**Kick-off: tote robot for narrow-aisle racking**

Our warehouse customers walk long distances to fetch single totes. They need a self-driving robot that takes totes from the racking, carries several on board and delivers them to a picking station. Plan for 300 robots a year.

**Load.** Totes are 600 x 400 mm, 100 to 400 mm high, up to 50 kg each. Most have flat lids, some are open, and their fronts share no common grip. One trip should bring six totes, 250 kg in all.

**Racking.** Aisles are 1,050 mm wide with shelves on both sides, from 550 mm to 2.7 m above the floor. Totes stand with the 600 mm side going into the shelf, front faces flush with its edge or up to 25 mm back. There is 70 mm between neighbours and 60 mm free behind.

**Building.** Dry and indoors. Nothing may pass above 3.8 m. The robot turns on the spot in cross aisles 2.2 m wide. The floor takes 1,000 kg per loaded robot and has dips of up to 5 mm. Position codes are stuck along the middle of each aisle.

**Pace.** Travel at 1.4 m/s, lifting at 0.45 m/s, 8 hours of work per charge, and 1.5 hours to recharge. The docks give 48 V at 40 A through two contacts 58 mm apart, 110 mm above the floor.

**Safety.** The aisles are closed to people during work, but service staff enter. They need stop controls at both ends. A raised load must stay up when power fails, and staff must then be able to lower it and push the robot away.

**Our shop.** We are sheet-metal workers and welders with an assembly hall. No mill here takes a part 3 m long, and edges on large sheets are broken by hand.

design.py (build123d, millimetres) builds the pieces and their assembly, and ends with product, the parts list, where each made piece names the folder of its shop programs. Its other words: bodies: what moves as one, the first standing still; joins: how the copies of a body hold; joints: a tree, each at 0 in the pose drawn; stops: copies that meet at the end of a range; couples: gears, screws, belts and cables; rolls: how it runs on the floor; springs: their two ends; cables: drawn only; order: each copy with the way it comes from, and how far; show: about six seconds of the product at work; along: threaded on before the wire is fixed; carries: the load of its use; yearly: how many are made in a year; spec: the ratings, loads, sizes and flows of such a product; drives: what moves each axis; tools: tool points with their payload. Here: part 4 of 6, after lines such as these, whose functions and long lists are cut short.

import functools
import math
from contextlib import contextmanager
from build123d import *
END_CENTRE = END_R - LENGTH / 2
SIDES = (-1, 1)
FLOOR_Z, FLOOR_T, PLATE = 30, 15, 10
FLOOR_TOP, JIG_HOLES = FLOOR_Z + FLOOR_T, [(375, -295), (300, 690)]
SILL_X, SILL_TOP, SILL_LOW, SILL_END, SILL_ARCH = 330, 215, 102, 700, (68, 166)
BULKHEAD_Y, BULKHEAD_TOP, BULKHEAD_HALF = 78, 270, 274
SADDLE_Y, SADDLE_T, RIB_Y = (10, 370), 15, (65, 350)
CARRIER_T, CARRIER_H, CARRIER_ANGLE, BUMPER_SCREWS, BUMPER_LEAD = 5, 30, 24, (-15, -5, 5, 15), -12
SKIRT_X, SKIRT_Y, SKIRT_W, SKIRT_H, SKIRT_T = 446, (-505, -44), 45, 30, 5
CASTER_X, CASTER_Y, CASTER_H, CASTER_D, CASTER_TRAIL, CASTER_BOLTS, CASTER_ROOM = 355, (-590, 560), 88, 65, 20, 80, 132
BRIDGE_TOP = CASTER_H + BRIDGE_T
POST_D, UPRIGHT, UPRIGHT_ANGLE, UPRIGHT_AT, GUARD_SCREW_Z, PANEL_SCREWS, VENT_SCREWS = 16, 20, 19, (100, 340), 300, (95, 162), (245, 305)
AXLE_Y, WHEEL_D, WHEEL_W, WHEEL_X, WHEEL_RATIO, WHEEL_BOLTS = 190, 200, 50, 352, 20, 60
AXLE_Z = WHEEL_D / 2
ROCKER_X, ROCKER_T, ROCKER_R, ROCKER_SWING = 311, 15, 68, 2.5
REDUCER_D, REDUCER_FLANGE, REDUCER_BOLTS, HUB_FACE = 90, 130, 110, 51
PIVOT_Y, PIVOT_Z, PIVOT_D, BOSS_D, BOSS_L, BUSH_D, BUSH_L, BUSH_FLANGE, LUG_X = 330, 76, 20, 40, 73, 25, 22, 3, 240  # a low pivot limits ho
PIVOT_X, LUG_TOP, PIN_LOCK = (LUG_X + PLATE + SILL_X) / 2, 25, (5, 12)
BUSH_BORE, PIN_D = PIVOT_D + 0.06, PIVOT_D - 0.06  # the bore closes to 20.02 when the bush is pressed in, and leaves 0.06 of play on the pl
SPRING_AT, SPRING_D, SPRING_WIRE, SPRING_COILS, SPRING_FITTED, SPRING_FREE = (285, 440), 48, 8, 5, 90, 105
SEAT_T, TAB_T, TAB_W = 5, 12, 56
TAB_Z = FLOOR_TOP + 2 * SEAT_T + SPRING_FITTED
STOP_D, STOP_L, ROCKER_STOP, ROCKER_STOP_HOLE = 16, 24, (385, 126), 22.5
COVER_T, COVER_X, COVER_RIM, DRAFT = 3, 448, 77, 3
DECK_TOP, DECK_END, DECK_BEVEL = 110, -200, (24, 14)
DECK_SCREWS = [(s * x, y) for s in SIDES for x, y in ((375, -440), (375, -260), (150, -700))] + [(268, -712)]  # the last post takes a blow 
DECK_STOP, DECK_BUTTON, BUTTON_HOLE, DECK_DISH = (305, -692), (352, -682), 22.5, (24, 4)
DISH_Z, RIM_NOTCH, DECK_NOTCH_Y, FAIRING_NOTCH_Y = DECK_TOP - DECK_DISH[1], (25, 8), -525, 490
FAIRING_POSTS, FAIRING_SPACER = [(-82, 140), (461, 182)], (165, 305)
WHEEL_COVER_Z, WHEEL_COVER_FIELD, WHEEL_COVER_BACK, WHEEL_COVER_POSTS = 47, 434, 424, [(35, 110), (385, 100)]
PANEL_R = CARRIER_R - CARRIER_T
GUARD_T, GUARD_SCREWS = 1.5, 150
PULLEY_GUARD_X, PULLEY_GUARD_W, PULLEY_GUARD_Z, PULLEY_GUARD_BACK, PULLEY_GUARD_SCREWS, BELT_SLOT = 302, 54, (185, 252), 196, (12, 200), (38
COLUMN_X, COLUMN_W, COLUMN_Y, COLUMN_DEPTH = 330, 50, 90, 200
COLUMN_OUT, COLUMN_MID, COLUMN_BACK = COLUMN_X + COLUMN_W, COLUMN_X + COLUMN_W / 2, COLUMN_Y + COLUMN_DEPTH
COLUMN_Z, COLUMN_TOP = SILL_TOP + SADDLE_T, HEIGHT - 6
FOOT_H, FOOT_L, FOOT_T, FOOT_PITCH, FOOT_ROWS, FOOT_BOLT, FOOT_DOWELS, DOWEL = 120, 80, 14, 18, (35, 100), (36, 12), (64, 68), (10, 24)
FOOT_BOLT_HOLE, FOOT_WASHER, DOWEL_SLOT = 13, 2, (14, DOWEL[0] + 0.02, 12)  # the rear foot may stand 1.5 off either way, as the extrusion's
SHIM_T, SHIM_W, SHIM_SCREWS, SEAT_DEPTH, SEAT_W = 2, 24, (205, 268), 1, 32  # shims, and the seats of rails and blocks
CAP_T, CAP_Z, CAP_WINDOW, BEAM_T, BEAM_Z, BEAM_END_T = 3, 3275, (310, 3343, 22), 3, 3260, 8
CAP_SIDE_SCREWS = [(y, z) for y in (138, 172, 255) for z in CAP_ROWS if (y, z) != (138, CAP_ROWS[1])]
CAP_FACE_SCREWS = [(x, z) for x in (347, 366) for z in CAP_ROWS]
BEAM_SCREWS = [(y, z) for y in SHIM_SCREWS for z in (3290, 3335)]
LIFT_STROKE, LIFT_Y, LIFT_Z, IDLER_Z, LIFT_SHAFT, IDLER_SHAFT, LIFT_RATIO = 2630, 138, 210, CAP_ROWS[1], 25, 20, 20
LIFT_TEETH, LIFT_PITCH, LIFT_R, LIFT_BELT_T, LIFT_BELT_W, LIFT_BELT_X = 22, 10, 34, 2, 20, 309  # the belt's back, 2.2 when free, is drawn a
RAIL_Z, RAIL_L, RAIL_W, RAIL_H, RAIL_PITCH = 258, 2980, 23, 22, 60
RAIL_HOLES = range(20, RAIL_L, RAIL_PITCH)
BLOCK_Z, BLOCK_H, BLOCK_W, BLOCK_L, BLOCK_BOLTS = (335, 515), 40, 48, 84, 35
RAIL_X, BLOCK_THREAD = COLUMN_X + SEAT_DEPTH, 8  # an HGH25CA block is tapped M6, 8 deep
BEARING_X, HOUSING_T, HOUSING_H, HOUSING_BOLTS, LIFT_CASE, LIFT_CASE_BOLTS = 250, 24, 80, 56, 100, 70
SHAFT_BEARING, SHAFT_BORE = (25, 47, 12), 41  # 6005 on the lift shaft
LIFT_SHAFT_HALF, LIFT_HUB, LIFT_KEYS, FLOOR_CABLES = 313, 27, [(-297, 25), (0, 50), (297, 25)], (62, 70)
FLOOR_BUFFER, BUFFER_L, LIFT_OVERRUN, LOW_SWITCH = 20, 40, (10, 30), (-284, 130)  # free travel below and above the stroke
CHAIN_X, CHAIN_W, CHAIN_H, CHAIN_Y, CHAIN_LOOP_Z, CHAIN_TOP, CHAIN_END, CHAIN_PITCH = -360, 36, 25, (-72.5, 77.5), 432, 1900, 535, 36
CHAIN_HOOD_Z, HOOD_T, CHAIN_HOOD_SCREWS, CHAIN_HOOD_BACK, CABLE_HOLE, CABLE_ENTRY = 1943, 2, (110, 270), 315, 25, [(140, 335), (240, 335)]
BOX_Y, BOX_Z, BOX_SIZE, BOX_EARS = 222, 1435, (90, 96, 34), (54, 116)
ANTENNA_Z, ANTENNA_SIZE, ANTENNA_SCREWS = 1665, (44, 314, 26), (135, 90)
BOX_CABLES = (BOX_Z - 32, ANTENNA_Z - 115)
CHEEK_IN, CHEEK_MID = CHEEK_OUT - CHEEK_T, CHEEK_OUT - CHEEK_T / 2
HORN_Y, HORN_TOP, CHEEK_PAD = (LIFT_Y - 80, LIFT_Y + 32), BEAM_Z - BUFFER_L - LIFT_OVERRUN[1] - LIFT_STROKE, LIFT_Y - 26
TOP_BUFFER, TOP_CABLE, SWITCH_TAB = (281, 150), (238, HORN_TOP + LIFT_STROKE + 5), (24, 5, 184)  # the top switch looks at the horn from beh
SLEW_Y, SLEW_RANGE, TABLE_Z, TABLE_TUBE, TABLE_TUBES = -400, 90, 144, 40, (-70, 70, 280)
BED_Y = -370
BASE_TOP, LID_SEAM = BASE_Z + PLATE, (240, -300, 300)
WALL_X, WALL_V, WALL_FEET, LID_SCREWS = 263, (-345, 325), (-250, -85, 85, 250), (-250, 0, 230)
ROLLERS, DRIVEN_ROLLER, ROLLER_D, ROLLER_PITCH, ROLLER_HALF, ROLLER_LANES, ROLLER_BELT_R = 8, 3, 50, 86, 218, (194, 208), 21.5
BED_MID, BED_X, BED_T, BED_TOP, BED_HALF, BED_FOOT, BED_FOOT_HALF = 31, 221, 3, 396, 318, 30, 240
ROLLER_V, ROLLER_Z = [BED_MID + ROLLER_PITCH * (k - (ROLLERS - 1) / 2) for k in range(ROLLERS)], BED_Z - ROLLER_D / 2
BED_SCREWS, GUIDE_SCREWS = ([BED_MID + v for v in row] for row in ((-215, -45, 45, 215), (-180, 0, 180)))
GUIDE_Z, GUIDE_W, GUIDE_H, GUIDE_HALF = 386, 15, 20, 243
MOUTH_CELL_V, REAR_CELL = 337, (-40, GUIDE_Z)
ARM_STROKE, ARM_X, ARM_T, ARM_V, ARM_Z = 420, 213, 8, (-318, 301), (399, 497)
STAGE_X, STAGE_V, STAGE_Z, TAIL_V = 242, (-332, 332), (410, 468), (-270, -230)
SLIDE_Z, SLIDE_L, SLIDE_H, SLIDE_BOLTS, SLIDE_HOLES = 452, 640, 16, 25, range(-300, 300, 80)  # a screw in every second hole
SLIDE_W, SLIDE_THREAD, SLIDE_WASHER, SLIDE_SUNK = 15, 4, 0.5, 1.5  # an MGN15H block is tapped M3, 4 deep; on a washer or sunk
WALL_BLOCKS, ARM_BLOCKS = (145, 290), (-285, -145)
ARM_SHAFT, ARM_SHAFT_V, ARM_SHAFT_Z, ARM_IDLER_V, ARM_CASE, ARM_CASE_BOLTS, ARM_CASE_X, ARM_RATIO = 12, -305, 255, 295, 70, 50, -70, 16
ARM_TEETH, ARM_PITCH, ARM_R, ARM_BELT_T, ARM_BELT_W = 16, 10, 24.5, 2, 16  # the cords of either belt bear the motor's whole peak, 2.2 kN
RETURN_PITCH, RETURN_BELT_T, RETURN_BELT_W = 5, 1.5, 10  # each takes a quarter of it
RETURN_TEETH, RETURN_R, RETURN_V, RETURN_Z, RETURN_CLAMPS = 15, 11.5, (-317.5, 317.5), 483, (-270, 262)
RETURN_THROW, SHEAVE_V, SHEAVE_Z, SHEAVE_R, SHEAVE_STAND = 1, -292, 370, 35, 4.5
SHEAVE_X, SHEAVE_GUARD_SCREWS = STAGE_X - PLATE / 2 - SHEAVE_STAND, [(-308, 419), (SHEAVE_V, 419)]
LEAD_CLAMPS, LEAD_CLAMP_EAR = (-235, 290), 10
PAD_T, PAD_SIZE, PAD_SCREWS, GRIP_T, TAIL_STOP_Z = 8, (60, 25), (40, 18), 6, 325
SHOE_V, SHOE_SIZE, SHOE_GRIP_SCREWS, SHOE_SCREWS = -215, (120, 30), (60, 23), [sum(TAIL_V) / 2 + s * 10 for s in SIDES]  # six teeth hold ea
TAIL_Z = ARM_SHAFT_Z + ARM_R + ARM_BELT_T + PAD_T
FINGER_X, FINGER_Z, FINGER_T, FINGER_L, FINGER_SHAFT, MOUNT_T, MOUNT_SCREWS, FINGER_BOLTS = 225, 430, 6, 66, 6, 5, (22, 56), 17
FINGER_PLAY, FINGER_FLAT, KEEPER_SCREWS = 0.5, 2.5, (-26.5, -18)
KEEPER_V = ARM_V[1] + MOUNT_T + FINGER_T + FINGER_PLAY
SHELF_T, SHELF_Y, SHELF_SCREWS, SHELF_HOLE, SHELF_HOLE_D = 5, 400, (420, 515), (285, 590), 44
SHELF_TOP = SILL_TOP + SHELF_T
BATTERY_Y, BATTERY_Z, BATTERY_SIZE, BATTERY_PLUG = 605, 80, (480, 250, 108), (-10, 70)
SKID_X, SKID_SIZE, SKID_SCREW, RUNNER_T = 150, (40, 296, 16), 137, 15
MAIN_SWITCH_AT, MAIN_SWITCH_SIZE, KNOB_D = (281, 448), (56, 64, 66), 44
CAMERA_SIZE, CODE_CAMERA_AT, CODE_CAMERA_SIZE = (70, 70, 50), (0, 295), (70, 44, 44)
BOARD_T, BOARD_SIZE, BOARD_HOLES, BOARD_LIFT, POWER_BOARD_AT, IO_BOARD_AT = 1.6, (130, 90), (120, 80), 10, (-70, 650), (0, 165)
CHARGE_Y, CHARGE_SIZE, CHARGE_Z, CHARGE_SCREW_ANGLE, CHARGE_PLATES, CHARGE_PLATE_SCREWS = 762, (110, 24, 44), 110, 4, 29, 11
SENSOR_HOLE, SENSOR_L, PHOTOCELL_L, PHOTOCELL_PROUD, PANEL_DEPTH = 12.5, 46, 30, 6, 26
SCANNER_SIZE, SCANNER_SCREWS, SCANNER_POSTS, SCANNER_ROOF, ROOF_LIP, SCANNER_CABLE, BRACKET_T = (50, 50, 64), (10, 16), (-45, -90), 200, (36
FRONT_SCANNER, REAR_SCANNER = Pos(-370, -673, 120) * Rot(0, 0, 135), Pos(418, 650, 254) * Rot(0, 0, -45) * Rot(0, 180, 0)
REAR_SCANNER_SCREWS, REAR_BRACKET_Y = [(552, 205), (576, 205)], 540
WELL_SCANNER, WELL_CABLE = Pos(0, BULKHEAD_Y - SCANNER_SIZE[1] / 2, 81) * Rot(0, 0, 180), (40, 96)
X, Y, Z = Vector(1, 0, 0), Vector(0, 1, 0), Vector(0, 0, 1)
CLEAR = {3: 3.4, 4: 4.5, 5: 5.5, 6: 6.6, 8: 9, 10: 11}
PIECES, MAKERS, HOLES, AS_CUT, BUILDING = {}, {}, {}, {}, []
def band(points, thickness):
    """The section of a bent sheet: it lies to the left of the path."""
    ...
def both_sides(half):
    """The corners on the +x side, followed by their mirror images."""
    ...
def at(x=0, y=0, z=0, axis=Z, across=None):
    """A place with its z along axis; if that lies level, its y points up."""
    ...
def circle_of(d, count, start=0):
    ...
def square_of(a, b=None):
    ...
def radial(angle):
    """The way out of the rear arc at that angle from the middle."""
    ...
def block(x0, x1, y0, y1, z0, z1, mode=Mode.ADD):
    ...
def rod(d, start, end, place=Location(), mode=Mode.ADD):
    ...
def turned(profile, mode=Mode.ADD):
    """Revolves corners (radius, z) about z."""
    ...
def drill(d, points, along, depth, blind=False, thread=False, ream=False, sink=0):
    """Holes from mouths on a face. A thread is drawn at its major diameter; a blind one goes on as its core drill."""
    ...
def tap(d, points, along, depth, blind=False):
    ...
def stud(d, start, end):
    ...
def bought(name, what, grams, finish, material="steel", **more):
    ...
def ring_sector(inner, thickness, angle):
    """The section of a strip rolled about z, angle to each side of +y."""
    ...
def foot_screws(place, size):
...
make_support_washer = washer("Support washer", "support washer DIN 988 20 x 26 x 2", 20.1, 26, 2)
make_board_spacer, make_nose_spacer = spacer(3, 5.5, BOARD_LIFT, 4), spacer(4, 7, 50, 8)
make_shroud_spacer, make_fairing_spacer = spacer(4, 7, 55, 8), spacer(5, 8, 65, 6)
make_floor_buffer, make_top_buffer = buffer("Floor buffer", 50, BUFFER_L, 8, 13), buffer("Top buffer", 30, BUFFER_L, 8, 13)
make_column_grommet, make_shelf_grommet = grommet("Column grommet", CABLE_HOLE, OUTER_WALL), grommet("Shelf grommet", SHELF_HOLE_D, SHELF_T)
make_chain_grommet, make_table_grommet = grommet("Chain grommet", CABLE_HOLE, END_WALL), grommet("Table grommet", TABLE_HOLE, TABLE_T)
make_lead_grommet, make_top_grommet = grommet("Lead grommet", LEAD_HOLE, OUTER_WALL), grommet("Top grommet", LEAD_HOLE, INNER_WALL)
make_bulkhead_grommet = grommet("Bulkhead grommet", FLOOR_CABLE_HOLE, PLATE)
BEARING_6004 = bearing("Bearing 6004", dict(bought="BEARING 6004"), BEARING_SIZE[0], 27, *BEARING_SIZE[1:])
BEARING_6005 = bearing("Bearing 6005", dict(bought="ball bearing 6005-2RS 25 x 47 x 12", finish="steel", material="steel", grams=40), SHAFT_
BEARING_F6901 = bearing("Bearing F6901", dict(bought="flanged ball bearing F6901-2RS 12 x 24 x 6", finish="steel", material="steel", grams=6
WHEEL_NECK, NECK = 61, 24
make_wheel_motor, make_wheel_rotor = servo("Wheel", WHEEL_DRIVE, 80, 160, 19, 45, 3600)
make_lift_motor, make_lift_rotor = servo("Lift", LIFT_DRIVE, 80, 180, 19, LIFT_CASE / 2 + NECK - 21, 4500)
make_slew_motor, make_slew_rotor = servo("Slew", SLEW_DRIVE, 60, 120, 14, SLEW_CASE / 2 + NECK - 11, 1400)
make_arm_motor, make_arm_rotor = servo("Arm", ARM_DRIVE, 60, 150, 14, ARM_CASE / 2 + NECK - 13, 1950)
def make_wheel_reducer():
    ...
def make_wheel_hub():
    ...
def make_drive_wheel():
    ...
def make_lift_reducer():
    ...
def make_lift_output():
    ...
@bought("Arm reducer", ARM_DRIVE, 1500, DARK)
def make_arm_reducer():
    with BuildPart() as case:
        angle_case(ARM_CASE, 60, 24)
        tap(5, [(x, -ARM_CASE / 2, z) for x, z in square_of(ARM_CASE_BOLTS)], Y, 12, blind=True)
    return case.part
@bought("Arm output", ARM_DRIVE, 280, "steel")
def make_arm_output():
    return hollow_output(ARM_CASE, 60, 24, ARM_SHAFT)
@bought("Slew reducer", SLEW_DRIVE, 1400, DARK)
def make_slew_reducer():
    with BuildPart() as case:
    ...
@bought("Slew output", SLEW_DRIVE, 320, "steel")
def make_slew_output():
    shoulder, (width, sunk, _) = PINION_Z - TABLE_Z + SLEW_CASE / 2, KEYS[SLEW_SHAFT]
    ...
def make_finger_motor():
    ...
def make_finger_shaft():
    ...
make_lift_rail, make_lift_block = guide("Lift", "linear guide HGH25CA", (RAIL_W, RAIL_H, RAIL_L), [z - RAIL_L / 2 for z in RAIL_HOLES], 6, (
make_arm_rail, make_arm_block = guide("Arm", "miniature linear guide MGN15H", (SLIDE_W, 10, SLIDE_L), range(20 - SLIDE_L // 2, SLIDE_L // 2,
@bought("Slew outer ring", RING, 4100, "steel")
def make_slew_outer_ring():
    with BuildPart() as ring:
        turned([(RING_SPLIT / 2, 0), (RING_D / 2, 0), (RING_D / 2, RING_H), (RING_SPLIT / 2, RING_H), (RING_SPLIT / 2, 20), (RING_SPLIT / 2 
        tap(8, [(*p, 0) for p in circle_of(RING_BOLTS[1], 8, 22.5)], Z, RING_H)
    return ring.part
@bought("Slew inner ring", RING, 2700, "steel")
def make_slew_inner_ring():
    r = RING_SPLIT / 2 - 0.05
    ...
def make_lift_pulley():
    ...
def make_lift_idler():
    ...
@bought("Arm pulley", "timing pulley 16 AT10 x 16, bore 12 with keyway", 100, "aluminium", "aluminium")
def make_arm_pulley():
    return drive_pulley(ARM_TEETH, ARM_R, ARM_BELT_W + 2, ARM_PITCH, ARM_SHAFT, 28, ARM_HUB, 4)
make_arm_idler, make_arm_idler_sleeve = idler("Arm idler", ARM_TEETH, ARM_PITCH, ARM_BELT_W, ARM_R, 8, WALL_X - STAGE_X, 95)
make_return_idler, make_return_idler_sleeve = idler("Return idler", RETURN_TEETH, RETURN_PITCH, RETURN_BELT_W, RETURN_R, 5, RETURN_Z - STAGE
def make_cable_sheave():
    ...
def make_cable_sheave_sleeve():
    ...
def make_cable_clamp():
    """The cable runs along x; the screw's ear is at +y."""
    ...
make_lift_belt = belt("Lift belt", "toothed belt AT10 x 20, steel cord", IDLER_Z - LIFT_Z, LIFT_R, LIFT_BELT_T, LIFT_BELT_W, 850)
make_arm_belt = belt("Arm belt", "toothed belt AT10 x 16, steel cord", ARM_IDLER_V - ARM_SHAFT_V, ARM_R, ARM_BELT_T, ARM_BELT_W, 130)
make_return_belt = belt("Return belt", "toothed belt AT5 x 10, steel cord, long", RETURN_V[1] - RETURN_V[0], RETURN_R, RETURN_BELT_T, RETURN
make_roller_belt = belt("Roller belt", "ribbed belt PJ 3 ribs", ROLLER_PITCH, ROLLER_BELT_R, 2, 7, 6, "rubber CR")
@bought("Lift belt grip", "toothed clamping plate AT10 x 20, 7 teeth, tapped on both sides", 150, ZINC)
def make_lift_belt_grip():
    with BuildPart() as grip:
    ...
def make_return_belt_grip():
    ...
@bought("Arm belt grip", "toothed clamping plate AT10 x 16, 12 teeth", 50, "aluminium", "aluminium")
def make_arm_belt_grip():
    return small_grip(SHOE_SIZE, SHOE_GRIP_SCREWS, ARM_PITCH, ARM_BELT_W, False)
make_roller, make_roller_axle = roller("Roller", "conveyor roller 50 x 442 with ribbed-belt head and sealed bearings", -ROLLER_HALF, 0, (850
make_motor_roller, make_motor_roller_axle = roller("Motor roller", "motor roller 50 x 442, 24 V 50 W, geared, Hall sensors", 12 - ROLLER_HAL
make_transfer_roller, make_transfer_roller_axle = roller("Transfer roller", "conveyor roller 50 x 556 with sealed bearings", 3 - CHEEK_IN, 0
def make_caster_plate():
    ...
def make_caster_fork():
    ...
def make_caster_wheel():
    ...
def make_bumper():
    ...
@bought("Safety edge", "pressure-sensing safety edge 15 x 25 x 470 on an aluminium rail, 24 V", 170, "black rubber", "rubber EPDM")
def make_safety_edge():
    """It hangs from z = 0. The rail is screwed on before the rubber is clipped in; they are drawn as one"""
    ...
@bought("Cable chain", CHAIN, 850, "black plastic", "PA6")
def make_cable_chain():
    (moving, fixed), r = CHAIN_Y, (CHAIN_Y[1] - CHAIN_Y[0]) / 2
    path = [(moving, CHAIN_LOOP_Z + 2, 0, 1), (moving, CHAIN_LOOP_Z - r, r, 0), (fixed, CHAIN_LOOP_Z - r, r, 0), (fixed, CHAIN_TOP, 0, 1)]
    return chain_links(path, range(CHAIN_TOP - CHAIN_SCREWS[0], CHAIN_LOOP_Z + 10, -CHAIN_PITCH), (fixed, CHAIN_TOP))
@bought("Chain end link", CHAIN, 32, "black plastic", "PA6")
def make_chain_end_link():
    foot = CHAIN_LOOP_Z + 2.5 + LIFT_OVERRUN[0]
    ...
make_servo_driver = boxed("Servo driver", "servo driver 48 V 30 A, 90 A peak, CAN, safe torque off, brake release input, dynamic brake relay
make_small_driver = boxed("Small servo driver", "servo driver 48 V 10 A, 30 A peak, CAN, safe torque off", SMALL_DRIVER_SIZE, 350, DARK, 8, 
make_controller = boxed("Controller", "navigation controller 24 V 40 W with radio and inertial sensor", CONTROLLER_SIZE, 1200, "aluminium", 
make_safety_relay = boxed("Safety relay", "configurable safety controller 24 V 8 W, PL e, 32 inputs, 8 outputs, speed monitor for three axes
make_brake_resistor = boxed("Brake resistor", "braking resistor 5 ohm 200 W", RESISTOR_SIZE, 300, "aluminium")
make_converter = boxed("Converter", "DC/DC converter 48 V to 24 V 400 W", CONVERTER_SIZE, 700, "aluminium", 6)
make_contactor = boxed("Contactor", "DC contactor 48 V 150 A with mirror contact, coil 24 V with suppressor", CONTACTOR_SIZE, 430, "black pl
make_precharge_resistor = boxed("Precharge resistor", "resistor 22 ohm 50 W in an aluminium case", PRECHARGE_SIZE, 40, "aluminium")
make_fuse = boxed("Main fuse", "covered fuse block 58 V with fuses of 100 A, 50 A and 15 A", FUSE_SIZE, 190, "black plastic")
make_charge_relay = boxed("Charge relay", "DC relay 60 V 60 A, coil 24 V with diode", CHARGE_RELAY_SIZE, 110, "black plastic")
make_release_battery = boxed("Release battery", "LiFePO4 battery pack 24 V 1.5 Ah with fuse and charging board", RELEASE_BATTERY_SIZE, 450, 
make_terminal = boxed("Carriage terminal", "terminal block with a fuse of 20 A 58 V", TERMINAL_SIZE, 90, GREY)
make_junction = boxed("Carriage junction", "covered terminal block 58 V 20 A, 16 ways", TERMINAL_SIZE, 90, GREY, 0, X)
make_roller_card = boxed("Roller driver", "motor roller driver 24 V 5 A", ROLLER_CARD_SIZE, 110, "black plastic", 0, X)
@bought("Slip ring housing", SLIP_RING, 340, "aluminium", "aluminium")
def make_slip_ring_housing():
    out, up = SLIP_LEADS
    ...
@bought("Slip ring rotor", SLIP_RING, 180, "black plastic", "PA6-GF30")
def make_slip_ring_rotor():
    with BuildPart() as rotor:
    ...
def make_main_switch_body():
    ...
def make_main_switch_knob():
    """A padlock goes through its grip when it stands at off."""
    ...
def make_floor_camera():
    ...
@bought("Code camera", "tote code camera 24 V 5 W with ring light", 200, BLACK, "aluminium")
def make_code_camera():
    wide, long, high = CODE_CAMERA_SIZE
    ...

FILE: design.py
@bought("Battery", "LiFePO4 battery pack 48 V 46 Ah with protection board, thermistor, charge gauge, CAN and handle", 28000, "#27384f paint")
def make_battery():
    wide, long, high = BATTERY_SIZE
    with BuildPart() as battery:
        with BuildSketch():
            RectangleRounded(wide, long, 10)
        extrude(amount=high)
        with Locations(*[(s * SKID_X, 0, SKID_SIZE[2] / 2) for s in SIDES]):
            Box(*SKID_SIZE)
        block(wide / 2, wide / 2 + 14, BATTERY_PLUG[0] - 35, BATTERY_PLUG[0] + 35, BATTERY_PLUG[1] - 25, BATTERY_PLUG[1] + 25)  # plug
        extrude(Pos(0, long / 2, high - 28) * band(both_sides([(70, 0), (70, 34, 16)]), 8), 14)  # handle
        drill(CLEAR[8], [(s * SKID_X, SKID_SCREW, 0) for s in SIDES], Z, SKID_SIZE[2])
    return battery.part


@bought("Charge block", "charging contact block 60 V 40 A", 450, "black plastic", "PA6-GF30")
def make_charge_block():
    wide, deep, high = CHARGE_SIZE
    with BuildPart() as body:
        block(-wide / 2, wide / 2, CHARGE_Y, CHARGE_Y + deep, -high / 2, high / 2)
        extrude(Pos(0, -END_CENTRE) * ring_sector(PANEL_R - 12, 12, CHARGE_SCREW_ANGLE + 0.6), high / 2 + 6, both=True)
        for angle, _ in CHARGE_HOLES:
            tap(5, [radial(angle) * PANEL_R - Y * END_CENTRE], -radial(angle), 12)
        tap(4, [(s * CHARGE_PLATES + k * CHARGE_PLATE_SCREWS, CHARGE_Y + deep, 0) for s in SIDES for k in SIDES], -Y, 14, blind=True)
    return body.part


@bought("Charge plate", "copper charging contact 40 x 36 x 4", 49, "copper", "copper")
def make_charge_plate():
    with BuildPart() as plate:
        block(-20, 20, 0, 4, -18, 18)
        drill(CLEAR[4], [(k * CHARGE_PLATE_SCREWS, 4, 0) for k in SIDES], -Y, 4, sink=9)
    return plate.part


@bought("Laser scanner", "obstacle laser scanner 270 degrees, 24 V 4 W, switched fields, Ethernet", 180, "black plastic", "PC")
def make_laser_scanner():
    wide, long, high = SCANNER_SIZE
    with BuildPart() as scanner:
        with BuildSketch():
            RectangleRounded(wide, long, 11)
        extrude(amount=30)
        with Locations((0, 0, 30)):
            Cone(23, 19, high - 30, align=(Align.CENTER, Align.CENTER, Align.MIN))
        tap(4, [(s * SCANNER_SCREWS[0], SCANNER_BACK, SCANNER_SCREWS[1]) for s in SIDES], Y, 9, blind=True)
    return scanner.part


def barrel(name, what, length):
    """An M12 sensor that looks along -z."""
    @bought(name, what, 22, "nickel", "brass")
    def make_sensor():
        with BuildPart() as sensor:
            stud(12, 0, length - 2)
            rod(9, length - 2, length)
        return sensor.part
    return make_sensor


make_proximity_switch = barrel("Proximity switch", "inductive proximity switch M12, 24 V, 4 mm on all metals, wired PNP or NPN", SENSOR_L)
make_photocell = barrel("Photocell", "photocell M12 with background suppression, range set from 30 to 400, 24 V, NPN", PHOTOCELL_L)


def panel_body(collar, high):
    """What all 22 mm panel fittings share: a collar on the panel's face at z = 0, a thread, and the terminals' block."""
    turned([(0, 0), (collar / 2, 0), (collar / 2, 2), (13, high), (0, high)])
    stud(22, 0, -14)
    rod(20, -PANEL_DEPTH, -14)


def button(name, what, collar, collar_finish, cap, high, cap_finish):
    @bought(f"{name} body", what, 40, collar_finish, "PA6")
    def make_body():
        with BuildPart() as body:
            panel_body(collar, 0.3 * high)
        return body.part

    @bought(f"{name} cap", what, 10, cap_finish, "PA6")
    def make_cap():
        with BuildPart() as knob:
            turned([(0, 0.3 * high), (11, 0.3 * high), (11, 0.5 * high), (cap / 2, 0.65 * high), (cap / 2, high, 0.15 * high), (0, high)])
        return knob.part
    return make_body, make_cap


STOP_BUTTON = button("Stop button", "emergency stop button 22 mm, two contacts, 24 V", 54, "yellow plastic", 40, 34, "#d01818 plastic")
DECK_STOP_BUTTON = button("Deck stop", "low stop button 22 mm, two contacts, 24 V", 46, "#b8a820 plastic", 42, 26, "black plastic")
START_BUTTON = button("Start button", "push button 22 mm, 24 V", 30, "black plastic", 24, 12, "black plastic")
RELEASE_BUTTON = button("Brake release", "hold-to-run push button 22 mm, two contacts, 24 V 3 A", 30, "black plastic", 24, 12, "#1f4fa0 plastic")


@bought("Key switch", "key switch 22 mm, four positions, 24 V 3 A", 70, "nickel", "zinc")
def make_key_switch():
    with BuildPart() as switch:
        panel_body(30, 6)
        block(-1.2, 1.2, -4.5, 4.5, -8, 6, Mode.SUBTRACT)
    return switch.part


@bought("Charge socket", "touch-proof charging socket 22 mm with cap, two poles, 60 V 30 A", 35, "black plastic", "PA6")
def make_charge_socket():
    with BuildPart() as inlet:
        panel_body(30, 4)
        turned([(0, 4), (13, 4), (13, 12, 2), (0, 12)])
    return inlet.part


@bought("Sounder", "panel sounder 22 mm, 24 V 0.5 W, 90 dB", 25, "black plastic", "PA6")
def make_sounder():
    with BuildPart() as sounder:
        panel_body(30, 8)
        with Locations(*[(*p, 8) for p in [(0, 0), *circle_of(14, 6)]]):
            Cylinder(1.5, 6, mode=Mode.SUBTRACT)
    return sounder.part


@bought("Antenna", "radio antenna and three-colour LED status lamp strip, 24 V 2 W", 45, "white plastic", "PC")
def make_antenna():
    with BuildPart() as strip:
        block(-10, 10, -ANTENNA_SCREWS[1] - 8, ANTENNA_SCREWS[1] + 8, 0, COVER_T)
        block(-8, 8, 12 - ANTENNA_SCREWS[1], ANTENNA_SCREWS[1] - 12, 0, 16)
        drill(CLEAR[4], [(0, s * ANTENNA_SCREWS[1], COVER_T) for s in SIDES], -Z, COVER_T)
    return strip.part


# ---------------------------------------------------------------- assembly, in the order of work

PLACES, BODIES, STEPS, JOINS, JOINTS, COUPLES, DRIVES, STOPS, SPRINGS, WHEELS = {}, {"chassis": []}, [[]], [], [], [], [], [], [], []
NAMED = {-1: "left", 1: "right"}
PICKER, SLEW, HALF_TURN = Pos(0, BED_Y, 0), Pos(0, SLEW_Y, 0), Rot(0, 0, 180)


def copy(maker, place, body="chassis"):
    PLACES.setdefault(maker.title, []).append(place)
    name = f"{maker.title}-{len(PLACES[maker.title])}"
    BODIES.setdefault(body, []).append(name)
    return name

def copies(title):
    return [place * MAKERS[title]() for place in PLACES[title]]


def put(names, way=Z, travel=100):
    """One step. way: where the pieces come from, a list of moves, or how a belt or chain is laid in."""
    how = {"in_place": way} if isinstance(way, str) else {"path": [list(move) for move in way]} if isinstance(way, list) else {"from": list(way), "travel": travel}
    STEPS[-1].append({"put": names, **how})
    return names


def fit(maker, place, way=Z, travel=100, body="chassis"):
    return put([copy(maker, place, body)], way, travel)[0]


def fit_all(maker, places, way=Z, travel=100, body="chassis"):
    return put([copy(maker, place, body) for place in places], way, travel)


def screws(d, length, points, way, body="chassis", kind="Screw", frame=Location(), via=()):
    """Screws, set with thread-locker in metal, whose heads bear at the points and face way. via: the moves that bring them to their holes."""
    places, out = [frame * at(*p, way) for p in points], length + 2
    return fit_all(screw(kind, d, length), places, [way * out, *via] if via else way, out, body)


def button_screws(d, length, points, way, body="chassis", frame=Location()):
    return screws(d, length, points, way, body, "Button screw", frame)


@contextmanager
def aside(name, way=Z, travel=100):
    """What is put together here is built on the bench, and then goes in as one."""
    STEPS.append([])
    yield
    steps = STEPS.pop()
    STEPS[-1].append({"group": name, "steps": steps})
    put(["@" + name], way, travel)


def join(how, one, *others):
    JOINS.extend([one, other, how] for other in others)


def joint(name, kind, on, point, axis, moves=None, **more):
    JOINTS.append({"name": name, "type": kind, "on": on, "moves": moves or name, "at": list(point), "axis": list(axis), **more})


def couple(follows, drive, between, **more):
    COUPLES.append({"follows": follows, "drive": drive, "between": between, **more})


def drive(name, by, torque, speed, brake=True, overload=3):
    DRIVES.append({"joint": name, "by": by, "rated": round(torque, 1), "peak": round(overload * torque, 1), "speed": round(speed), "brake": brake})


def gearmotor(makers, case_place, motor_place, on, out, ratio, way, output_place=None):
    """A servo gearmotor: reducer, output, motor and rotor. Returns its copies."""
    case, output, motor, rotor = makers
    names = put([copy(case, case_place, on), copy(output, output_place or case_place, out), copy(motor, motor_place, on), copy(rotor, motor_place, f"{out} rotor")], *way)
    joint(f"{out} rotor", "hinge", on, motor_place.position, motor_place.z_axis.direction)
    couple(f"{out} rotor", out, [names[3], names[1]], ratio=ratio, unit=True)
    return names


def fit_bearing(rings, place, way, inner_body, outer_body):
    return put([copy(rings[0], place, inner_body), copy(rings[1], place, outer_body)], way, 90)


def fit_unit(maker, place, size, z, body="chassis", frame=Location(), length=8):
    """A boxed unit on its two feet."""
    name = fit(maker, frame * Pos(*place, z), body=body)
    screws(4, length, [(*p, z + 3) for p in foot_screws(place, size)], Z, body, frame=frame)
    return name


def fit_board(maker, place, z, body="chassis", frame=Location()):
    fit_all(make_board_spacer, [frame * Pos(*p, z) for p in board_screws(place)], Z, 20, body)
    fit(maker, frame * Pos(*place, z + BOARD_LIFT), body=body)
    screws(3, 6, [(*p, z + BOARD_LIFT + BOARD_T) for p in board_screws(place)], Z, body, frame=frame)


def fit_sensor(maker, face, proud, wall, body="chassis"):
    """An M12 sensor between its two nuts. It stands proud of face, whose z points into the wall."""
    way = face.z_axis.direction
    fit(maker, face * Pos(0, 0, -proud), -way, SENSOR_L + 2, body)
    fit(make_sensor_nut, face * Pos(0, 0, wall), way, SENSOR_L - proud - wall + 2, body)
    fit(make_sensor_nut, face * Pos(0, 0, -4), -way, proud + 2, body)


def fit_button(makers, place):
    way = place.z_axis.direction
    put([copy(maker, place) for maker in makers], way, 40)
    fit(make_button_nut, place * Pos(0, 0, -COVER_T - 5), -way, 40)


def fit_pulley(maker, place, shaft, hub_z, d, length, body):
    """A keyed pulley and its set screw."""
    pulley = fit(maker, place, -place.z_axis.direction, 60, body)
    fit(screw("Set screw", d, length), place * at(shaft / 2 + length, 0, hub_z, X), place.x_axis.direction, 20, body)
    return pulley


def seated(point, normal, along):
    """The place of a rail or block on a face."""
    return at(*point, along, normal.cross(along))


def weld_frame():
    """MAG fillet welds, in a jig."""
    floor = fit(make_floor_plate, Pos(0, 0, FLOOR_Z))
    bridges = fit_all(make_caster_bridge, [Pos(s * CASTER_X, y, FLOOR_TOP) for s in SIDES for y in CASTER_Y])
    join("weld", floor, *bridges)
    join("weld", bridges[0], *fit_all(make_scanner_post, [Pos(on_deck(0, y, BRIDGE_TOP)) for y in SCANNER_POSTS]))
    sills = fit_all(make_sill, [Pos(s * (SILL_X + PLATE / 2), 0, 0) for s in SIDES], Z, 250)
    join("weld", fit(make_bulkhead, Pos(0, BULKHEAD_Y, 0), Z, 250), floor, *sills)
    for s, sill in zip(SIDES, sills):
        outside = SILL_X + PLATE
        ribs = fit_all(make_tower_rib, [Pos(s * (outside + COLUMN_OUT) / 2, y, (FLOOR_TOP + SILL_TOP) / 2) for y in RIB_Y], Z, 250)
        join("weld", floor, *ribs)
        join("weld", fit(make_saddle, Pos(s * COLUMN_MID, sum(SADDLE_Y) / 2, SILL_TOP + SADDLE_T / 2)), sill, *ribs)
        join("weld", sill, floor, bridges[s + 1], bridges[s + 2], *ribs, *fit_all(make_fairing_post, [at(s * outside, *p, X * s) for p in FAIRING_POSTS], X * s),
             *fit_all(make_wheel_cover_post, [at(s * outside, *p, X * s) for p in WHEEL_COVER_POSTS], X * s))
        join("weld", floor, fit(make_pivot_lug, Pos(s * (LUG_X + PLATE / 2), PIVOT_Y, PIVOT_Z)), fit(make_spring_seat, Pos(s * SPRING_AT[0], SPRING_AT[1], FLOOR_TOP)))
    join("weld", floor, *fit_all(make_deck_post, [Pos(*p, FLOOR_TOP) for p in DECK_SCREWS]),
         *[fit(make_skirt, at(s * SKIRT_X, sum(SKIRT_Y) / 2, FLOOR_TOP, Z, X * -s), X * s) for s in SIDES],
         *fit_all(make_battery_runner, [Pos(s * SKID_X, BATTERY_Y, 0) for s in SIDES]),
         *fit_all(make_bumper_carrier, [end * Pos(0, -END_CENTRE, FLOOR_TOP) for end in (Location(), HALF_TURN)]),
         *fit_all(make_upright, [at(p.X, p.Y, FLOOR_TOP, Z, -Y) for p in FRONT_POSTS]),
         *fit_all(make_panel_post, [at(p.X, p.Y, FLOOR_TOP, Z, way) for p, way in REAR_POSTS]))


def fit_running_gear():
    fit_all(make_bulkhead_grommet, [at(s * FLOOR_CABLES[0], BULKHEAD_Y, FLOOR_CABLES[1], -Y) for s in SIDES], -Y, 30)
    fit_sensor(make_proximity_switch, at(LOW_SWITCH[0], BULKHEAD_Y, LOW_SWITCH[1], Y), 5, PLATE)
    fit(make_top_grommet, at(WELL_CABLE[0], BULKHEAD_Y, WELL_CABLE[1], -Y), -Y, 30)
    fit_scanner(WELL_SCANNER, PLATE, 16)
    for s, end in ((1, Location()), (-1, HALF_TURN)):
        fit(make_bumper, end, Y * s, 200)
        for angle in BUMPER_SCREWS:
            screws(5, 12, [radial(angle) * s * PANEL_R - Y * s * END_CENTRE + Z * (FLOOR_TOP + CARRIER_H / 2)], radial(angle) * -s)
    for s in SIDES:
        for end, y in zip(("front", "rear"), CASTER_Y):
            name, place, axle = f"{end} {NAMED[s]} caster", Pos(s * CASTER_X, y, 0), (s * CASTER_X, y + CASTER_TRAIL, CASTER_D / 2)
            wheel = put([copy(make_caster_plate, place), copy(make_caster_fork, place, name), copy(make_caster_wheel, at(*axle, X), f"{name} wheel")], X * s, 200)[2]
            screws(6, 12, [(s * CASTER_X + u, y + v, CASTER_H - 5) for u, v in square_of(CASTER_BOLTS)], -Z)
            joint(name, "hinge", "chassis", (s * CASTER_X, y, CASTER_H - 14), Z)
            joint(f"{name} wheel", "hinge", name, axle, X)
            WHEELS.append([f"{name} wheel", wheel])
    for s in SIDES:
        rocker, wheel, out = f"{NAMED[s]} rocker", f"{NAMED[s]} wheel", X * s
        on_pivot = lambda x, axis=out: at(s * x, PIVOT_Y, PIVOT_Z, axis)
        on_axle = lambda x, axis=out: at(s * x, AXLE_Y, AXLE_Z, axis)
        seat = Vector(s * SPRING_AT[0], SPRING_AT[1], FLOOR_TOP + SEAT_T)
        SPRINGS.append({"copy": fit(make_rocker_spring, Pos(seat), Z, 250), "from": ["chassis", list(seat)], "to": [rocker, list(seat + Z * SPRING_FITTED)]})
        with aside(rocker, Z, 300):
            plate = fit(make_rocker, Pos(s * (ROCKER_X + ROCKER_T / 2), PIVOT_Y, PIVOT_Z), body=rocker)
            boss, tab = fit(make_rocker_boss, on_pivot(PIVOT_X), -out, body=rocker), fit(make_spring_tab, Pos(s * (ROCKER_X - TAB_W / 2), SPRING_AT[1], TAB_Z), -out, body=rocker)
            join("weld", plate, boss, tab)
            join("weld", tab, fit(make_spring_seat, at(seat.X, seat.Y, TAB_Z, -Z), -Z, body=rocker))
            join("press", boss, *[fit(make_rocker_bush, on_pivot(PIVOT_X + k * BOSS_L / 2, out * -k), out * k, 40, rocker) for k in SIDES])
        fit(make_pivot_pin, on_pivot(LUG_X), [-out * 104, Z * 300])
        fit(make_pin_washer, on_pivot(LUG_X + PIVOT_L), out, 120)
        screws(8, 16, [on_pivot(LUG_X + PIVOT_L + 2).position], out)
        fit(screw("Set screw", *PIN_LOCK), Pos(s * (LUG_X + PLATE / 2), PIVOT_Y, PIVOT_Z + PIN_D / 2 + PIN_LOCK[1]), Z, 20)
        stop = fit(make_stop_pin, at(s * SILL_X, *ROCKER_STOP, -out), -out, 100)
        screws(8, 25, [(s * (SILL_X + PLATE), *ROCKER_STOP)], out)
        # The rocker drops into a hollow as far as it rises, onto the same pin; a level floor ends its range at 0
        joint(rocker, "hinge", "chassis", on_pivot(PIVOT_X).position, X, range=[-ROCKER_SWING, 0], holds_by="load")
        STOPS.append({"joint": rocker, "at": -ROCKER_SWING, "between": [plate, stop]})
        joint(wheel, "hinge", rocker, on_axle(WHEEL_X + WHEEL_W / 2).position, X)
        unit = gearmotor((make_wheel_reducer, make_wheel_hub, make_wheel_motor, make_wheel_rotor), on_axle(ROCKER_X), on_axle(ROCKER_X - WHEEL_NECK, -out), rocker, wheel, -s * WHEEL_RATIO, ([-out * 62, Z * 300],))
        screws(8, 25, [(s * (ROCKER_X + ROCKER_T), AXLE_Y + y, AXLE_Z + z) for y, z in circle_of(REDUCER_BOLTS, 6)], out, rocker)
        WHEELS.append([wheel, fit(make_drive_wheel, on_axle(WHEEL_X), out, 120, wheel)])
        screws(8, 25, [(s * (ROCKER_X + HUB_FACE + 12), AXLE_Y + y, AXLE_Z + z) for y, z in circle_of(WHEEL_BOLTS, 6)], out, wheel)
        drive(wheel, unit[2:], 2.39 * WHEEL_RATIO * 0.95, 3100 * 6 / WHEEL_RATIO)
    fit(make_floor_camera, Pos(0, AXLE_Y, FLOOR_TOP), Z, 300)
    screws(4, 10, [(*p, FLOOR_TOP + 4) for p in foot_screws((0, AXLE_Y), CAMERA_SIZE)], Z)


def fit_lift_drive():
    on_shaft = lambda x, axis=X, across=None: at(x, LIFT_Y, LIFT_Z, axis, across)
    joint("lift shaft", "hinge", "chassis", (0, LIFT_Y, LIFT_Z), X)
    with aside("lift drive", Z, 250):
        shaft = fit(make_lift_shaft, on_shaft(0), body="lift shaft")
        fit(key(LIFT_SHAFT, LIFT_KEYS[1][1]), on_shaft(0), Z, 30, "lift shaft")
        unit = gearmotor((make_lift_reducer, make_lift_output, make_lift_motor, make_lift_rotor), on_shaft(0), at(0, LIFT_Y + LIFT_CASE / 2 + NECK, LIFT_Z, Y), "chassis", "lift shaft", LIFT_RATIO, (X, 400))
        for s, (x, length) in zip(SIDES, LIFT_KEYS[::2]):
            housing = fit(make_bearing_housing, on_shaft(s * BEARING_X, X * s, Y), X * s, 120)
            inner, outer = fit_bearing(BEARING_6005, on_shaft(s * (BEARING_X + HOUSING_T - SHAFT_BEARING[2]), X * s), X * s, "lift shaft", "chassis")
            join("press", housing, outer)
            join("press", shaft, inner)
            fit(make_shaft_spacer, on_shaft(s * (BEARING_X + HOUSING_T), X * s), X * s, 80, "lift shaft")
            fit(key(LIFT_SHAFT, length), on_shaft(x), Z, 30, "lift shaft")
            fit_pulley(make_lift_pulley, on_shaft(s * LIFT_BELT_X, X * -s), LIFT_SHAFT, (LIFT_BELT_W / 2 + 1 + LIFT_HUB) / 2, 6, 10, "lift shaft")
    screws(8, 25, [(x, BULKHEAD_Y, z) for x, z in bulkhead_bolts()], -Y)
    per_turn = LIFT_TEETH * LIFT_PITCH
    drive("lift", unit[2:], 3.82 * LIFT_RATIO * 0.92 * 2000 * math.pi / per_turn, 50 / LIFT_RATIO * per_turn)
    fit_all(make_floor_buffer, [Pos(s * CHEEK_MID, FLOOR_BUFFER, FLOOR_TOP) for s in SIDES])
    fit(make_drive_guard, Location())
    button_screws(5, 10, [(s * GUARD_SCREWS, BULKHEAD_Y + PLATE / 2, BULKHEAD_TOP + GUARD_T) for s in SIDES], Z)
    button_screws(5, 10, [(s * UPRIGHT_AT[0], UPRIGHT_AT[1] - UPRIGHT / 2 - GUARD_T, GUARD_SCREW_Z) for s in SIDES], -Y)
    for s in SIDES:
        fit(make_pulley_guard, Pos(s * PULLEY_GUARD_X, 0, 0))
        button_screws(5, 10, [(x, BULKHEAD_Y - GUARD_T, z) for x, z in pulley_guard_screws(s * PULLEY_GUARD_X)], -Y)


def fit_scanner(place, wall=BRACKET_T, length=12, sideways=False):
    way = place.y_axis.direction
    fit(make_laser_scanner, place, place.x_axis.direction if sideways else way)
    button_screws(4, length, [on_scanner(place, s * SCANNER_SCREWS[0], SCANNER_BACK - wall, SCANNER_SCREWS[1]) for s in SIDES], -way)


def fit_electrics():
    fit(make_battery, Pos(0, BATTERY_Y, BATTERY_Z), Y, 400)
    screws(8, 30, [(s * SKID_X, BATTERY_Y + SKID_SCREW, BATTERY_Z + SKID_SIZE[2]) for s in SIDES], Z)
    with aside("electronics", Z, 200):
        fit(make_electronics_plate, Pos(0, 0, SILL_TOP))
        fit(make_shelf_grommet, Pos(*SHELF_HOLE, SHELF_TOP))
        makers = [*[make_servo_driver] * 3, make_controller, make_safety_relay, make_brake_resistor, make_converter, *[make_contactor] * 2, make_precharge_resistor, make_fuse, make_charge_relay, make_terminal, make_release_battery]
        for maker, unit in zip(makers, SHELF_UNITS.values()):
            fit_unit(maker, *unit, SHELF_TOP)
        put([copy(maker, Pos(*MAIN_SWITCH_AT, SHELF_TOP)) for maker in (make_main_switch_body, make_main_switch_knob)])
        screws(4, 8, [(*p, SHELF_TOP + 3) for p in foot_screws(MAIN_SWITCH_AT, MAIN_SWITCH_SIZE)], Z)
        fit_board(make_power_board, POWER_BOARD_AT, SHELF_TOP)
        fit_all(make_hood_post, [at(p.X, p.Y, SHELF_TOP, Z, way) for p, way in REAR_POSTS])
        button_screws(5, 16, [(p.X, p.Y, SILL_TOP) for p, _ in REAR_POSTS], -Z)
    screws(5, 12, [(s * (SILL_X + PLATE / 2), y, SHELF_TOP) for s in SIDES for y in SHELF_SCREWS], Z)
    with aside("rear scanner", X):
        fit(make_scanner_bracket, Location())
        fit_scanner(REAR_SCANNER)
    screws(5, 12, [(SILL_X + PLATE + BRACKET_T, *p) for p in REAR_SCANNER_SCREWS], X)
    with aside("deck", Z, 120):
        fit(make_deck_cover, Location())
        fit_button(DECK_STOP_BUTTON, Pos(*DECK_STOP, DISH_Z))
        fit_button(START_BUTTON, Pos(*DECK_BUTTON, DISH_Z))
    button_screws(5, 12, [(*p, DECK_TOP) for p in DECK_SCREWS], Z)
    with aside("front scanner"):
        fit(make_scanner_roof, FRONT_SCANNER * Pos(0, 0, -FRONT_SCANNER.position.Z))
        fit_scanner(FRONT_SCANNER, sideways=True)
    button_screws(5, 16, [on_deck(0, y, DECK_TOP + BRACKET_T) for y in SCANNER_POSTS], Z)


def fit_shims(s, heights):
    """Between a column and what is bolted to it."""
    fit_all(make_mast_shim, [at(s * COLUMN_X, sum(SHIM_SCREWS) / 2, z, X * -s) for z in heights], Y)


def raise_mast():
    middle = COLUMN_Y + COLUMN_DEPTH / 2
    for s, make_column in zip(SIDES, (make_left_column, make_right_column)):
        inward, feet = X * -s, []
        with aside(f"{NAMED[s]} column", Z, 200):
            fit(make_column, Pos(s * COLUMN_MID, middle, 0))
            fit(make_column_grommet, at(s * COLUMN_OUT, *CABLE_ENTRY[s > 0], -inward), -inward)
            if s > 0:
                for z in BOX_CABLES:
                    fit(make_lead_grommet, at(COLUMN_OUT, BOX_Y, z, X), X, 30)
                fit(make_top_grommet, at(COLUMN_X, *TOP_CABLE, -X), -X)
            else:
                fit(make_chain_grommet, at(CHAIN_X + 2, COLUMN_Y, CHAIN_HOOD_Z, -Y), -Y)
            fit(make_lift_rail, seated((s * RAIL_X, LIFT_Y, RAIL_Z + RAIL_L / 2), inward, Z), inward)
            screws(6, 22, [(s * (RAIL_X - RAIL_H + 9), LIFT_Y, RAIL_Z + z) for z in RAIL_HOLES], inward)
            for z in BLOCK_Z[::-1]:
                fit(make_lift_block, seated((s * RAIL_X, LIFT_Y, z), inward, Z), -Z, 400, "carriage")
            for k, face in zip(SIDES, foot_rows(FOOT_T)):
                feet.append(fit(make_mast_foot, at(s * COLUMN_MID, middle + k * COLUMN_DEPTH / 2, COLUMN_Z, Z, X * k), Y * k))
                join("press", feet[-1], fit(make_dowel, at(s * COLUMN_MID, face, COLUMN_Z + FOOT_DOWELS[1], Y * -k), Y * k, 30))
                screws(8, 25, [(s * COLUMN_MID + j * FOOT_PITCH / 2, face, COLUMN_Z + z) for j in SIDES for z in FOOT_ROWS], Y * k)
        for foot, y in zip(feet, foot_rows(FOOT_DOWELS[0])):
            join("press", foot, fit(make_dowel, at(s * COLUMN_MID, y, COLUMN_Z + FOOT_T, -Z), Z, 30))
        bolts = [Vector(s * COLUMN_MID + k * FOOT_BOLT[1], y, COLUMN_Z + FOOT_T) for k in SIDES for y in foot_rows(FOOT_BOLT[0])]
        fit_all(make_foot_washer, [Pos(p) for p in bolts], Z, 10)
        screws(10, 30, [p + Z * FOOT_WASHER for p in bolts], Z)
    end_face, switch = COLUMN_X - SHIM_T - BEAM_END_T, at(CHEEK_MID, SWITCH_TAB[2], TOP_CABLE[1], Y)
    with aside("top beam", Z, 200):
        join("weld", fit(make_top_beam, Pos(0, middle, BEAM_Z)), *fit_all(make_beam_end, [Pos(s * (end_face + BEAM_END_T / 2), 0, BEAM_Z) for s in SIDES], Z, 150), fit(make_switch_tab, Pos(switch.position), -Z))
        fit_all(make_top_buffer, [at(s * TOP_BUFFER[0], TOP_BUFFER[1], BEAM_Z, -Z) for s in SIDES], -Z)
        fit_all(make_nut_m8, [Pos(s * TOP_BUFFER[0], TOP_BUFFER[1], BEAM_Z + BEAM_T) for s in SIDES], Z, 20)
        fit_sensor(make_proximity_switch, switch, SWITCH_TAB[2] - HORN_Y[1] - 2, SWITCH_TAB[1])
    for s in SIDES:
        inward, idler_body = X * -s, f"{NAMED[s]} lift idler"
        on_idler = lambda x: at(s * (LIFT_BELT_X + x), LIFT_Y, IDLER_Z, X * s)
        fit_shims(s, sorted({z for _, z in BEAM_SCREWS}))
        screws(8, 20, [(s * end_face, *p) for p in BEAM_SCREWS], inward)
        with aside(idler_body, [inward * 80, Z * 150]):
            wheel = fit(make_lift_idler, on_idler(0), body=idler_body)
            join("press", wheel, fit_bearing(BEARING_6004, on_idler(-13), inward, "chassis", idler_body)[1])
            fit(make_support_washer, on_idler(-1), -inward, 40)
            join("press", wheel, fit_bearing(BEARING_6004, on_idler(1), -inward, "chassis", idler_body)[1])
            fit(make_idler_axle, on_idler(-13), inward)
            fit(make_idler_spacer, on_idler(13), -inward)
        joint(idler_body, "hinge", "chassis", on_idler(0).position, X)
    for k, s in enumerate(SIDES, 1):
        belt_copy = fit(make_lift_belt, at(s * LIFT_BELT_X, LIFT_Y, LIFT_Z, X, Z), "threaded")
        couple(f"{NAMED[s]} lift idler", "lift shaft", [f"Lift idler-{k}", f"Lift pulley-{k}"], belt=belt_copy)
    fit(make_top_cap, Pos(0, middle, CAP_Z), Z, 120)
    for s in SIDES:
        button_screws(8, 20, [(s * (COLUMN_OUT + CAP_T), LIFT_Y, IDLER_Z)], X * s)
        button_screws(6, 10, [(s * (COLUMN_OUT + CAP_T), *p) for p in CAP_SIDE_SCREWS], X * s)
        button_screws(6, 12, [(k * x, middle + s * (COLUMN_DEPTH / 2 + CAP_T), z) for k in SIDES for x, z in CAP_FACE_SCREWS], Y * s)


def fit_cable_clamp(place, body):
    way = place.z_axis.direction
    fit(make_cable_clamp, place, way, 30, body)
    button_screws(4, 10, [(place * Pos(0, LEAD_CLAMP_EAR, 3)).position], way, body)


def build_bed():
    for s in SIDES:
        fit(make_bed_side, PICKER * at(0, BED_MID, 0, Z, X * s), Z, 200, "picker")
    screws(5, 12, [(s * BED_SCREW_X, v, BASE_TOP + BED_T) for s in SIDES for v in BED_SCREWS], Z, "picker", frame=PICKER)
    driven, tubes = DRIVEN_ROLLER, []
    names = ["rollers" if k == driven else f"roller {k + 1}" for k in range(ROLLERS)]
    for k, v in enumerate(ROLLER_V):
        place, (tube, axle) = PICKER * at(0, v, ROLLER_Z, X), (make_motor_roller, make_motor_roller_axle) if k == driven else (make_roller, make_roller_axle)
        unit = put([copy(axle, place, "picker"), copy(tube, place, names[k])])
        tubes.append(unit[1])
        joint(names[k], "hinge", "picker", place.position, -X)
        if k == driven:
            drive("rollers", unit, 2.5, 690, False, 2)
    # These belts are endless and are slipped over the rollers' ends before the axles are screwed
    belts = [fit(make_roller_belt, PICKER * at(ROLLER_LANES[k % 2], v, ROLLER_Z, X), "threaded", body="picker") for k, v in enumerate(ROLLER_V[:-1])]
    for k in sorted(set(range(ROLLERS)) - {driven}, key=lambda k: abs(k - driven)):
        nearer = k + (1 if k < driven else -1)
        couple(names[k], names[nearer], [tubes[k], tubes[nearer]], belt=belts[min(k, nearer)])
    fit_sensor(make_photocell, PICKER * at(BED_X, MOUTH_CELL_V, GUIDE_Z, X), PHOTOCELL_PROUD, BED_T, "picker")
    for s in SIDES:
        button_screws(6, 12, [(s * (BED_X + BED_T), v, ROLLER_Z) for v in ROLLER_V], X * s, "picker", PICKER)
        fit(make_tote_guide, PICKER * at(s * BED_X, BED_MID, GUIDE_Z, Z, X * s), body="picker")
        button_screws(5, 16, [(s * (BED_X + BED_T), v, GUIDE_Z) for v in GUIDE_SCREWS], X * s, "picker", PICKER)
        fit_cable_clamp(PICKER * at(s * (BED_X + BED_T), LEAD_CLAMPS[1], SHEAVE_Z - SHEAVE_R, X * s), "picker")

def build_arm(s):
    """One side: middle stage, inner arm with its finger, and the fixed wall."""
    out, side, finger = X * s, NAMED[s], f"{NAMED[s]} finger"
    place = lambda x, v, z, axis=Z, across=None: PICKER * at(s * x, v, z, axis, across)
    fit(make_middle_stage, place(STAGE_X, 0, 0), body="stages")
    for k, blocks, body in ((1, WALL_BLOCKS, "picker"), (-1, ARM_BLOCKS, "arms")):
        face = s * (STAGE_X + k * PLATE / 2)
        fit(make_arm_rail, PICKER * seated((face, 0, SLIDE_Z), out * k, Y * k), out * k, body="stages")
        screws(3, 10, [(face + s * k * 5.5, k * v, SLIDE_Z) for v in SLIDE_HOLES], out * k, "stages", frame=PICKER)
        for v in sorted(blocks, key=abs):
            fit(make_arm_block, PICKER * seated((face, v, SLIDE_Z), out * k, Y), Y * k, 240, body)
    pulleys = []
    for end, v in zip(("rear", "front"), RETURN_V):
        name = f"{side} {end} return pulley"
        pulleys.append(put([copy(make_return_idler_sleeve, place(STAGE_X, v, RETURN_Z), "stages"), copy(make_return_idler, place(STAGE_X, v, RETURN_Z), name)])[1])
        joint(name, "hinge", "stages", place(STAGE_X, v, RETURN_Z).position, Z)
    button_screws(5, 30, [(s * STAGE_X, v + RETURN_THROW, RETURN_Z + RETURN_BELT_W / 2 + 3) for v in RETURN_V], Z, "stages", PICKER)
    sheave = place(SHEAVE_X, SHEAVE_V, SHEAVE_Z, out)
    put([copy(make_cable_sheave_sleeve, sheave, "stages"), copy(make_cable_sheave, sheave, f"{side} sheave")], -out)
    fit(make_sheave_guard, place(STAGE_X - (PLATE + ARM_T) / 2, SHEAVE_V, SHEAVE_Z), -out, body="stages")
    button_screws(4, 16, [(s * (SHEAVE_X - SHEAVE_STAND), SHEAVE_V, SHEAVE_Z), *[(s * (STAGE_X - PLATE / 2 - ARM_T), *p) for p in SHEAVE_GUARD_SCREWS]], -out, "stages", PICKER)
    joint(f"{side} sheave", "hinge", "stages", sheave.position, X)
    belt_copy = fit(make_return_belt, place(STAGE_X, RETURN_V[0], RETURN_Z, Z, Y), "threaded", body="stages")
    with aside(f"{side} inner arm", -out):
        fit(make_right_arm if s > 0 else make_left_arm, place(ARM_X + ARM_T / 2, 0, 0), body="arms")
        fit_cable_clamp(place(ARM_X + ARM_T, LEAD_CLAMPS[0], SHEAVE_Z + SHEAVE_R, out), "arms")
    screws(3, 10, [(s * (ARM_X + SLIDE_SUNK), *p) for p in slide_bolts(ARM_BLOCKS)], -out, "arms", "Countersunk screw", PICKER)
    fit(make_clamp_pad, place(ARM_X + ARM_T, RETURN_CLAMPS[0], RETURN_Z, out), body="arms")
    arm_grip = fit(make_return_belt_grip, place(STAGE_X - RETURN_R, RETURN_CLAMPS[0], RETURN_Z, out), body="arms")
    screws(3, 25, [(s * ARM_X, *p) for p in pad_bolts(RETURN_CLAMPS[0])], -out, "arms", "Countersunk screw", PICKER)
    tip, finger_v = ARM_V[1], KEEPER_V - (FINGER_PLAY + FINGER_T) / 2
    with aside(finger, Y):
        fit(make_finger_mount, place(FINGER_X, tip + MOUNT_T / 2, FINGER_Z, Y * -s), body="arms")
        unit = put([copy(make_finger_motor, place(FINGER_X, tip, FINGER_Z, Y), "arms"), copy(make_finger_shaft, place(FINGER_X, tip, FINGER_Z, Y), finger)], -Y)
        screws(3, 10, [(s * FINGER_X, tip + MOUNT_T, FINGER_Z + k * FINGER_BOLTS / 2) for k in SIDES], Y, "arms", "Countersunk screw", PICKER)
    screws(3, 12, [(s * (ARM_X + ARM_T / 2), tip + MOUNT_T, FINGER_Z + z) for z in MOUNT_SCREWS], Y, "arms", "Countersunk screw", PICKER)
    fit(make_finger, place(FINGER_X, finger_v, FINGER_Z, Y * -s), Y, body=finger)
    fit(make_finger_keeper, place(FINGER_X, KEEPER_V + FINGER_T / 2, FINGER_Z, Y * -s), Y, body="arms")
    button_screws(4, 16, [(s * (ARM_X + ARM_T / 2), KEEPER_V + FINGER_T, FINGER_Z + z) for z in KEEPER_SCREWS], Y, "arms", PICKER)
    joint(finger, "hinge", "arms", place(FINGER_X, finger_v, FINGER_Z).position, Y * -s, range=[0, 90])
    drive(finger, unit, 1, 300, False, 2)
    fit(make_tail_shoe, place(STAGE_X, SHOE_V, TAIL_Z, -Z, Y), -Z, body="stages")
    screws(4, 16, [(s * STAGE_X, v, TAIL_Z - PAD_T) for v in SHOE_SCREWS], -Z, "stages", "Countersunk screw", PICKER)
    with aside(f"{side} wall", out):
        wall = fit(make_picker_wall, place(WALL_MID, 0, 0), body="picker")
        join("press", wall, fit_bearing(BEARING_F6901, place(WALL_X - 1.5, ARM_SHAFT_V, ARM_SHAFT_Z, out), -out, "arm shaft", "picker")[1])
        stops = fit_all(make_stop_pin, [place(WALL_X, *p, -out) for p in TAIL_STOPS], -out, body="picker")
        screws(8, 25, [(s * (WALL_X + PLATE), *p) for p in TAIL_STOPS], out, "picker", frame=PICKER)
        idler_place = place(STAGE_X, ARM_IDLER_V, ARM_SHAFT_Z, -out)
        put([copy(make_arm_idler_sleeve, idler_place, "picker"), copy(make_arm_idler, idler_place, f"{side} arm idler")], -out)
        button_screws(8, 55, [(s * (STAGE_X - ARM_BELT_W / 2 - 3), ARM_IDLER_V, ARM_SHAFT_Z)], -out, "picker", PICKER)
        fit(make_nut_m8, place(WALL_X + PLATE, ARM_IDLER_V, ARM_SHAFT_Z, out), out, 30, "picker")
    joint(f"{side} arm idler", "hinge", "picker", idler_place.position, X)
    fit_all(make_block_washer, [place(WALL_X + PLATE, *p, out) for p in slide_bolts(WALL_BLOCKS)], out, 10, "picker")
    screws(3, 14, [(s * (WALL_X + PLATE + SLIDE_WASHER), *p) for p in slide_bolts(WALL_BLOCKS)], out, "picker", frame=PICKER)
    fit(make_clamp_pad, place(WALL_X, RETURN_CLAMPS[1], RETURN_Z, -out), body="picker")
    wall_grip = fit(make_return_belt_grip, place(STAGE_X + RETURN_R, RETURN_CLAMPS[1], RETURN_Z, -out), body="picker")
    screws(3, 25, [(s * (WALL_X + PLATE), *p) for p in pad_bolts(RETURN_CLAMPS[1])], out, "picker", frame=PICKER)
    couple(f"{side} rear return pulley", "reach", [pulleys[0], wall_grip], belt=belt_copy, ratio=-s * 360 / (RETURN_TEETH * RETURN_PITCH))
    couple(f"{side} front return pulley", f"{side} rear return pulley", pulleys[::-1], belt=belt_copy)
    if s > 0:
        couple("arm tips", f"{side} rear return pulley", [arm_grip, pulleys[0]], belt=belt_copy, ratio=-RETURN_TEETH * RETURN_PITCH / 360)
        STOPS.extend({"joint": "reach", "at": end, "between": ["Middle stage-2", pin]} for end, pin in zip((0, ARM_STROKE), stops))
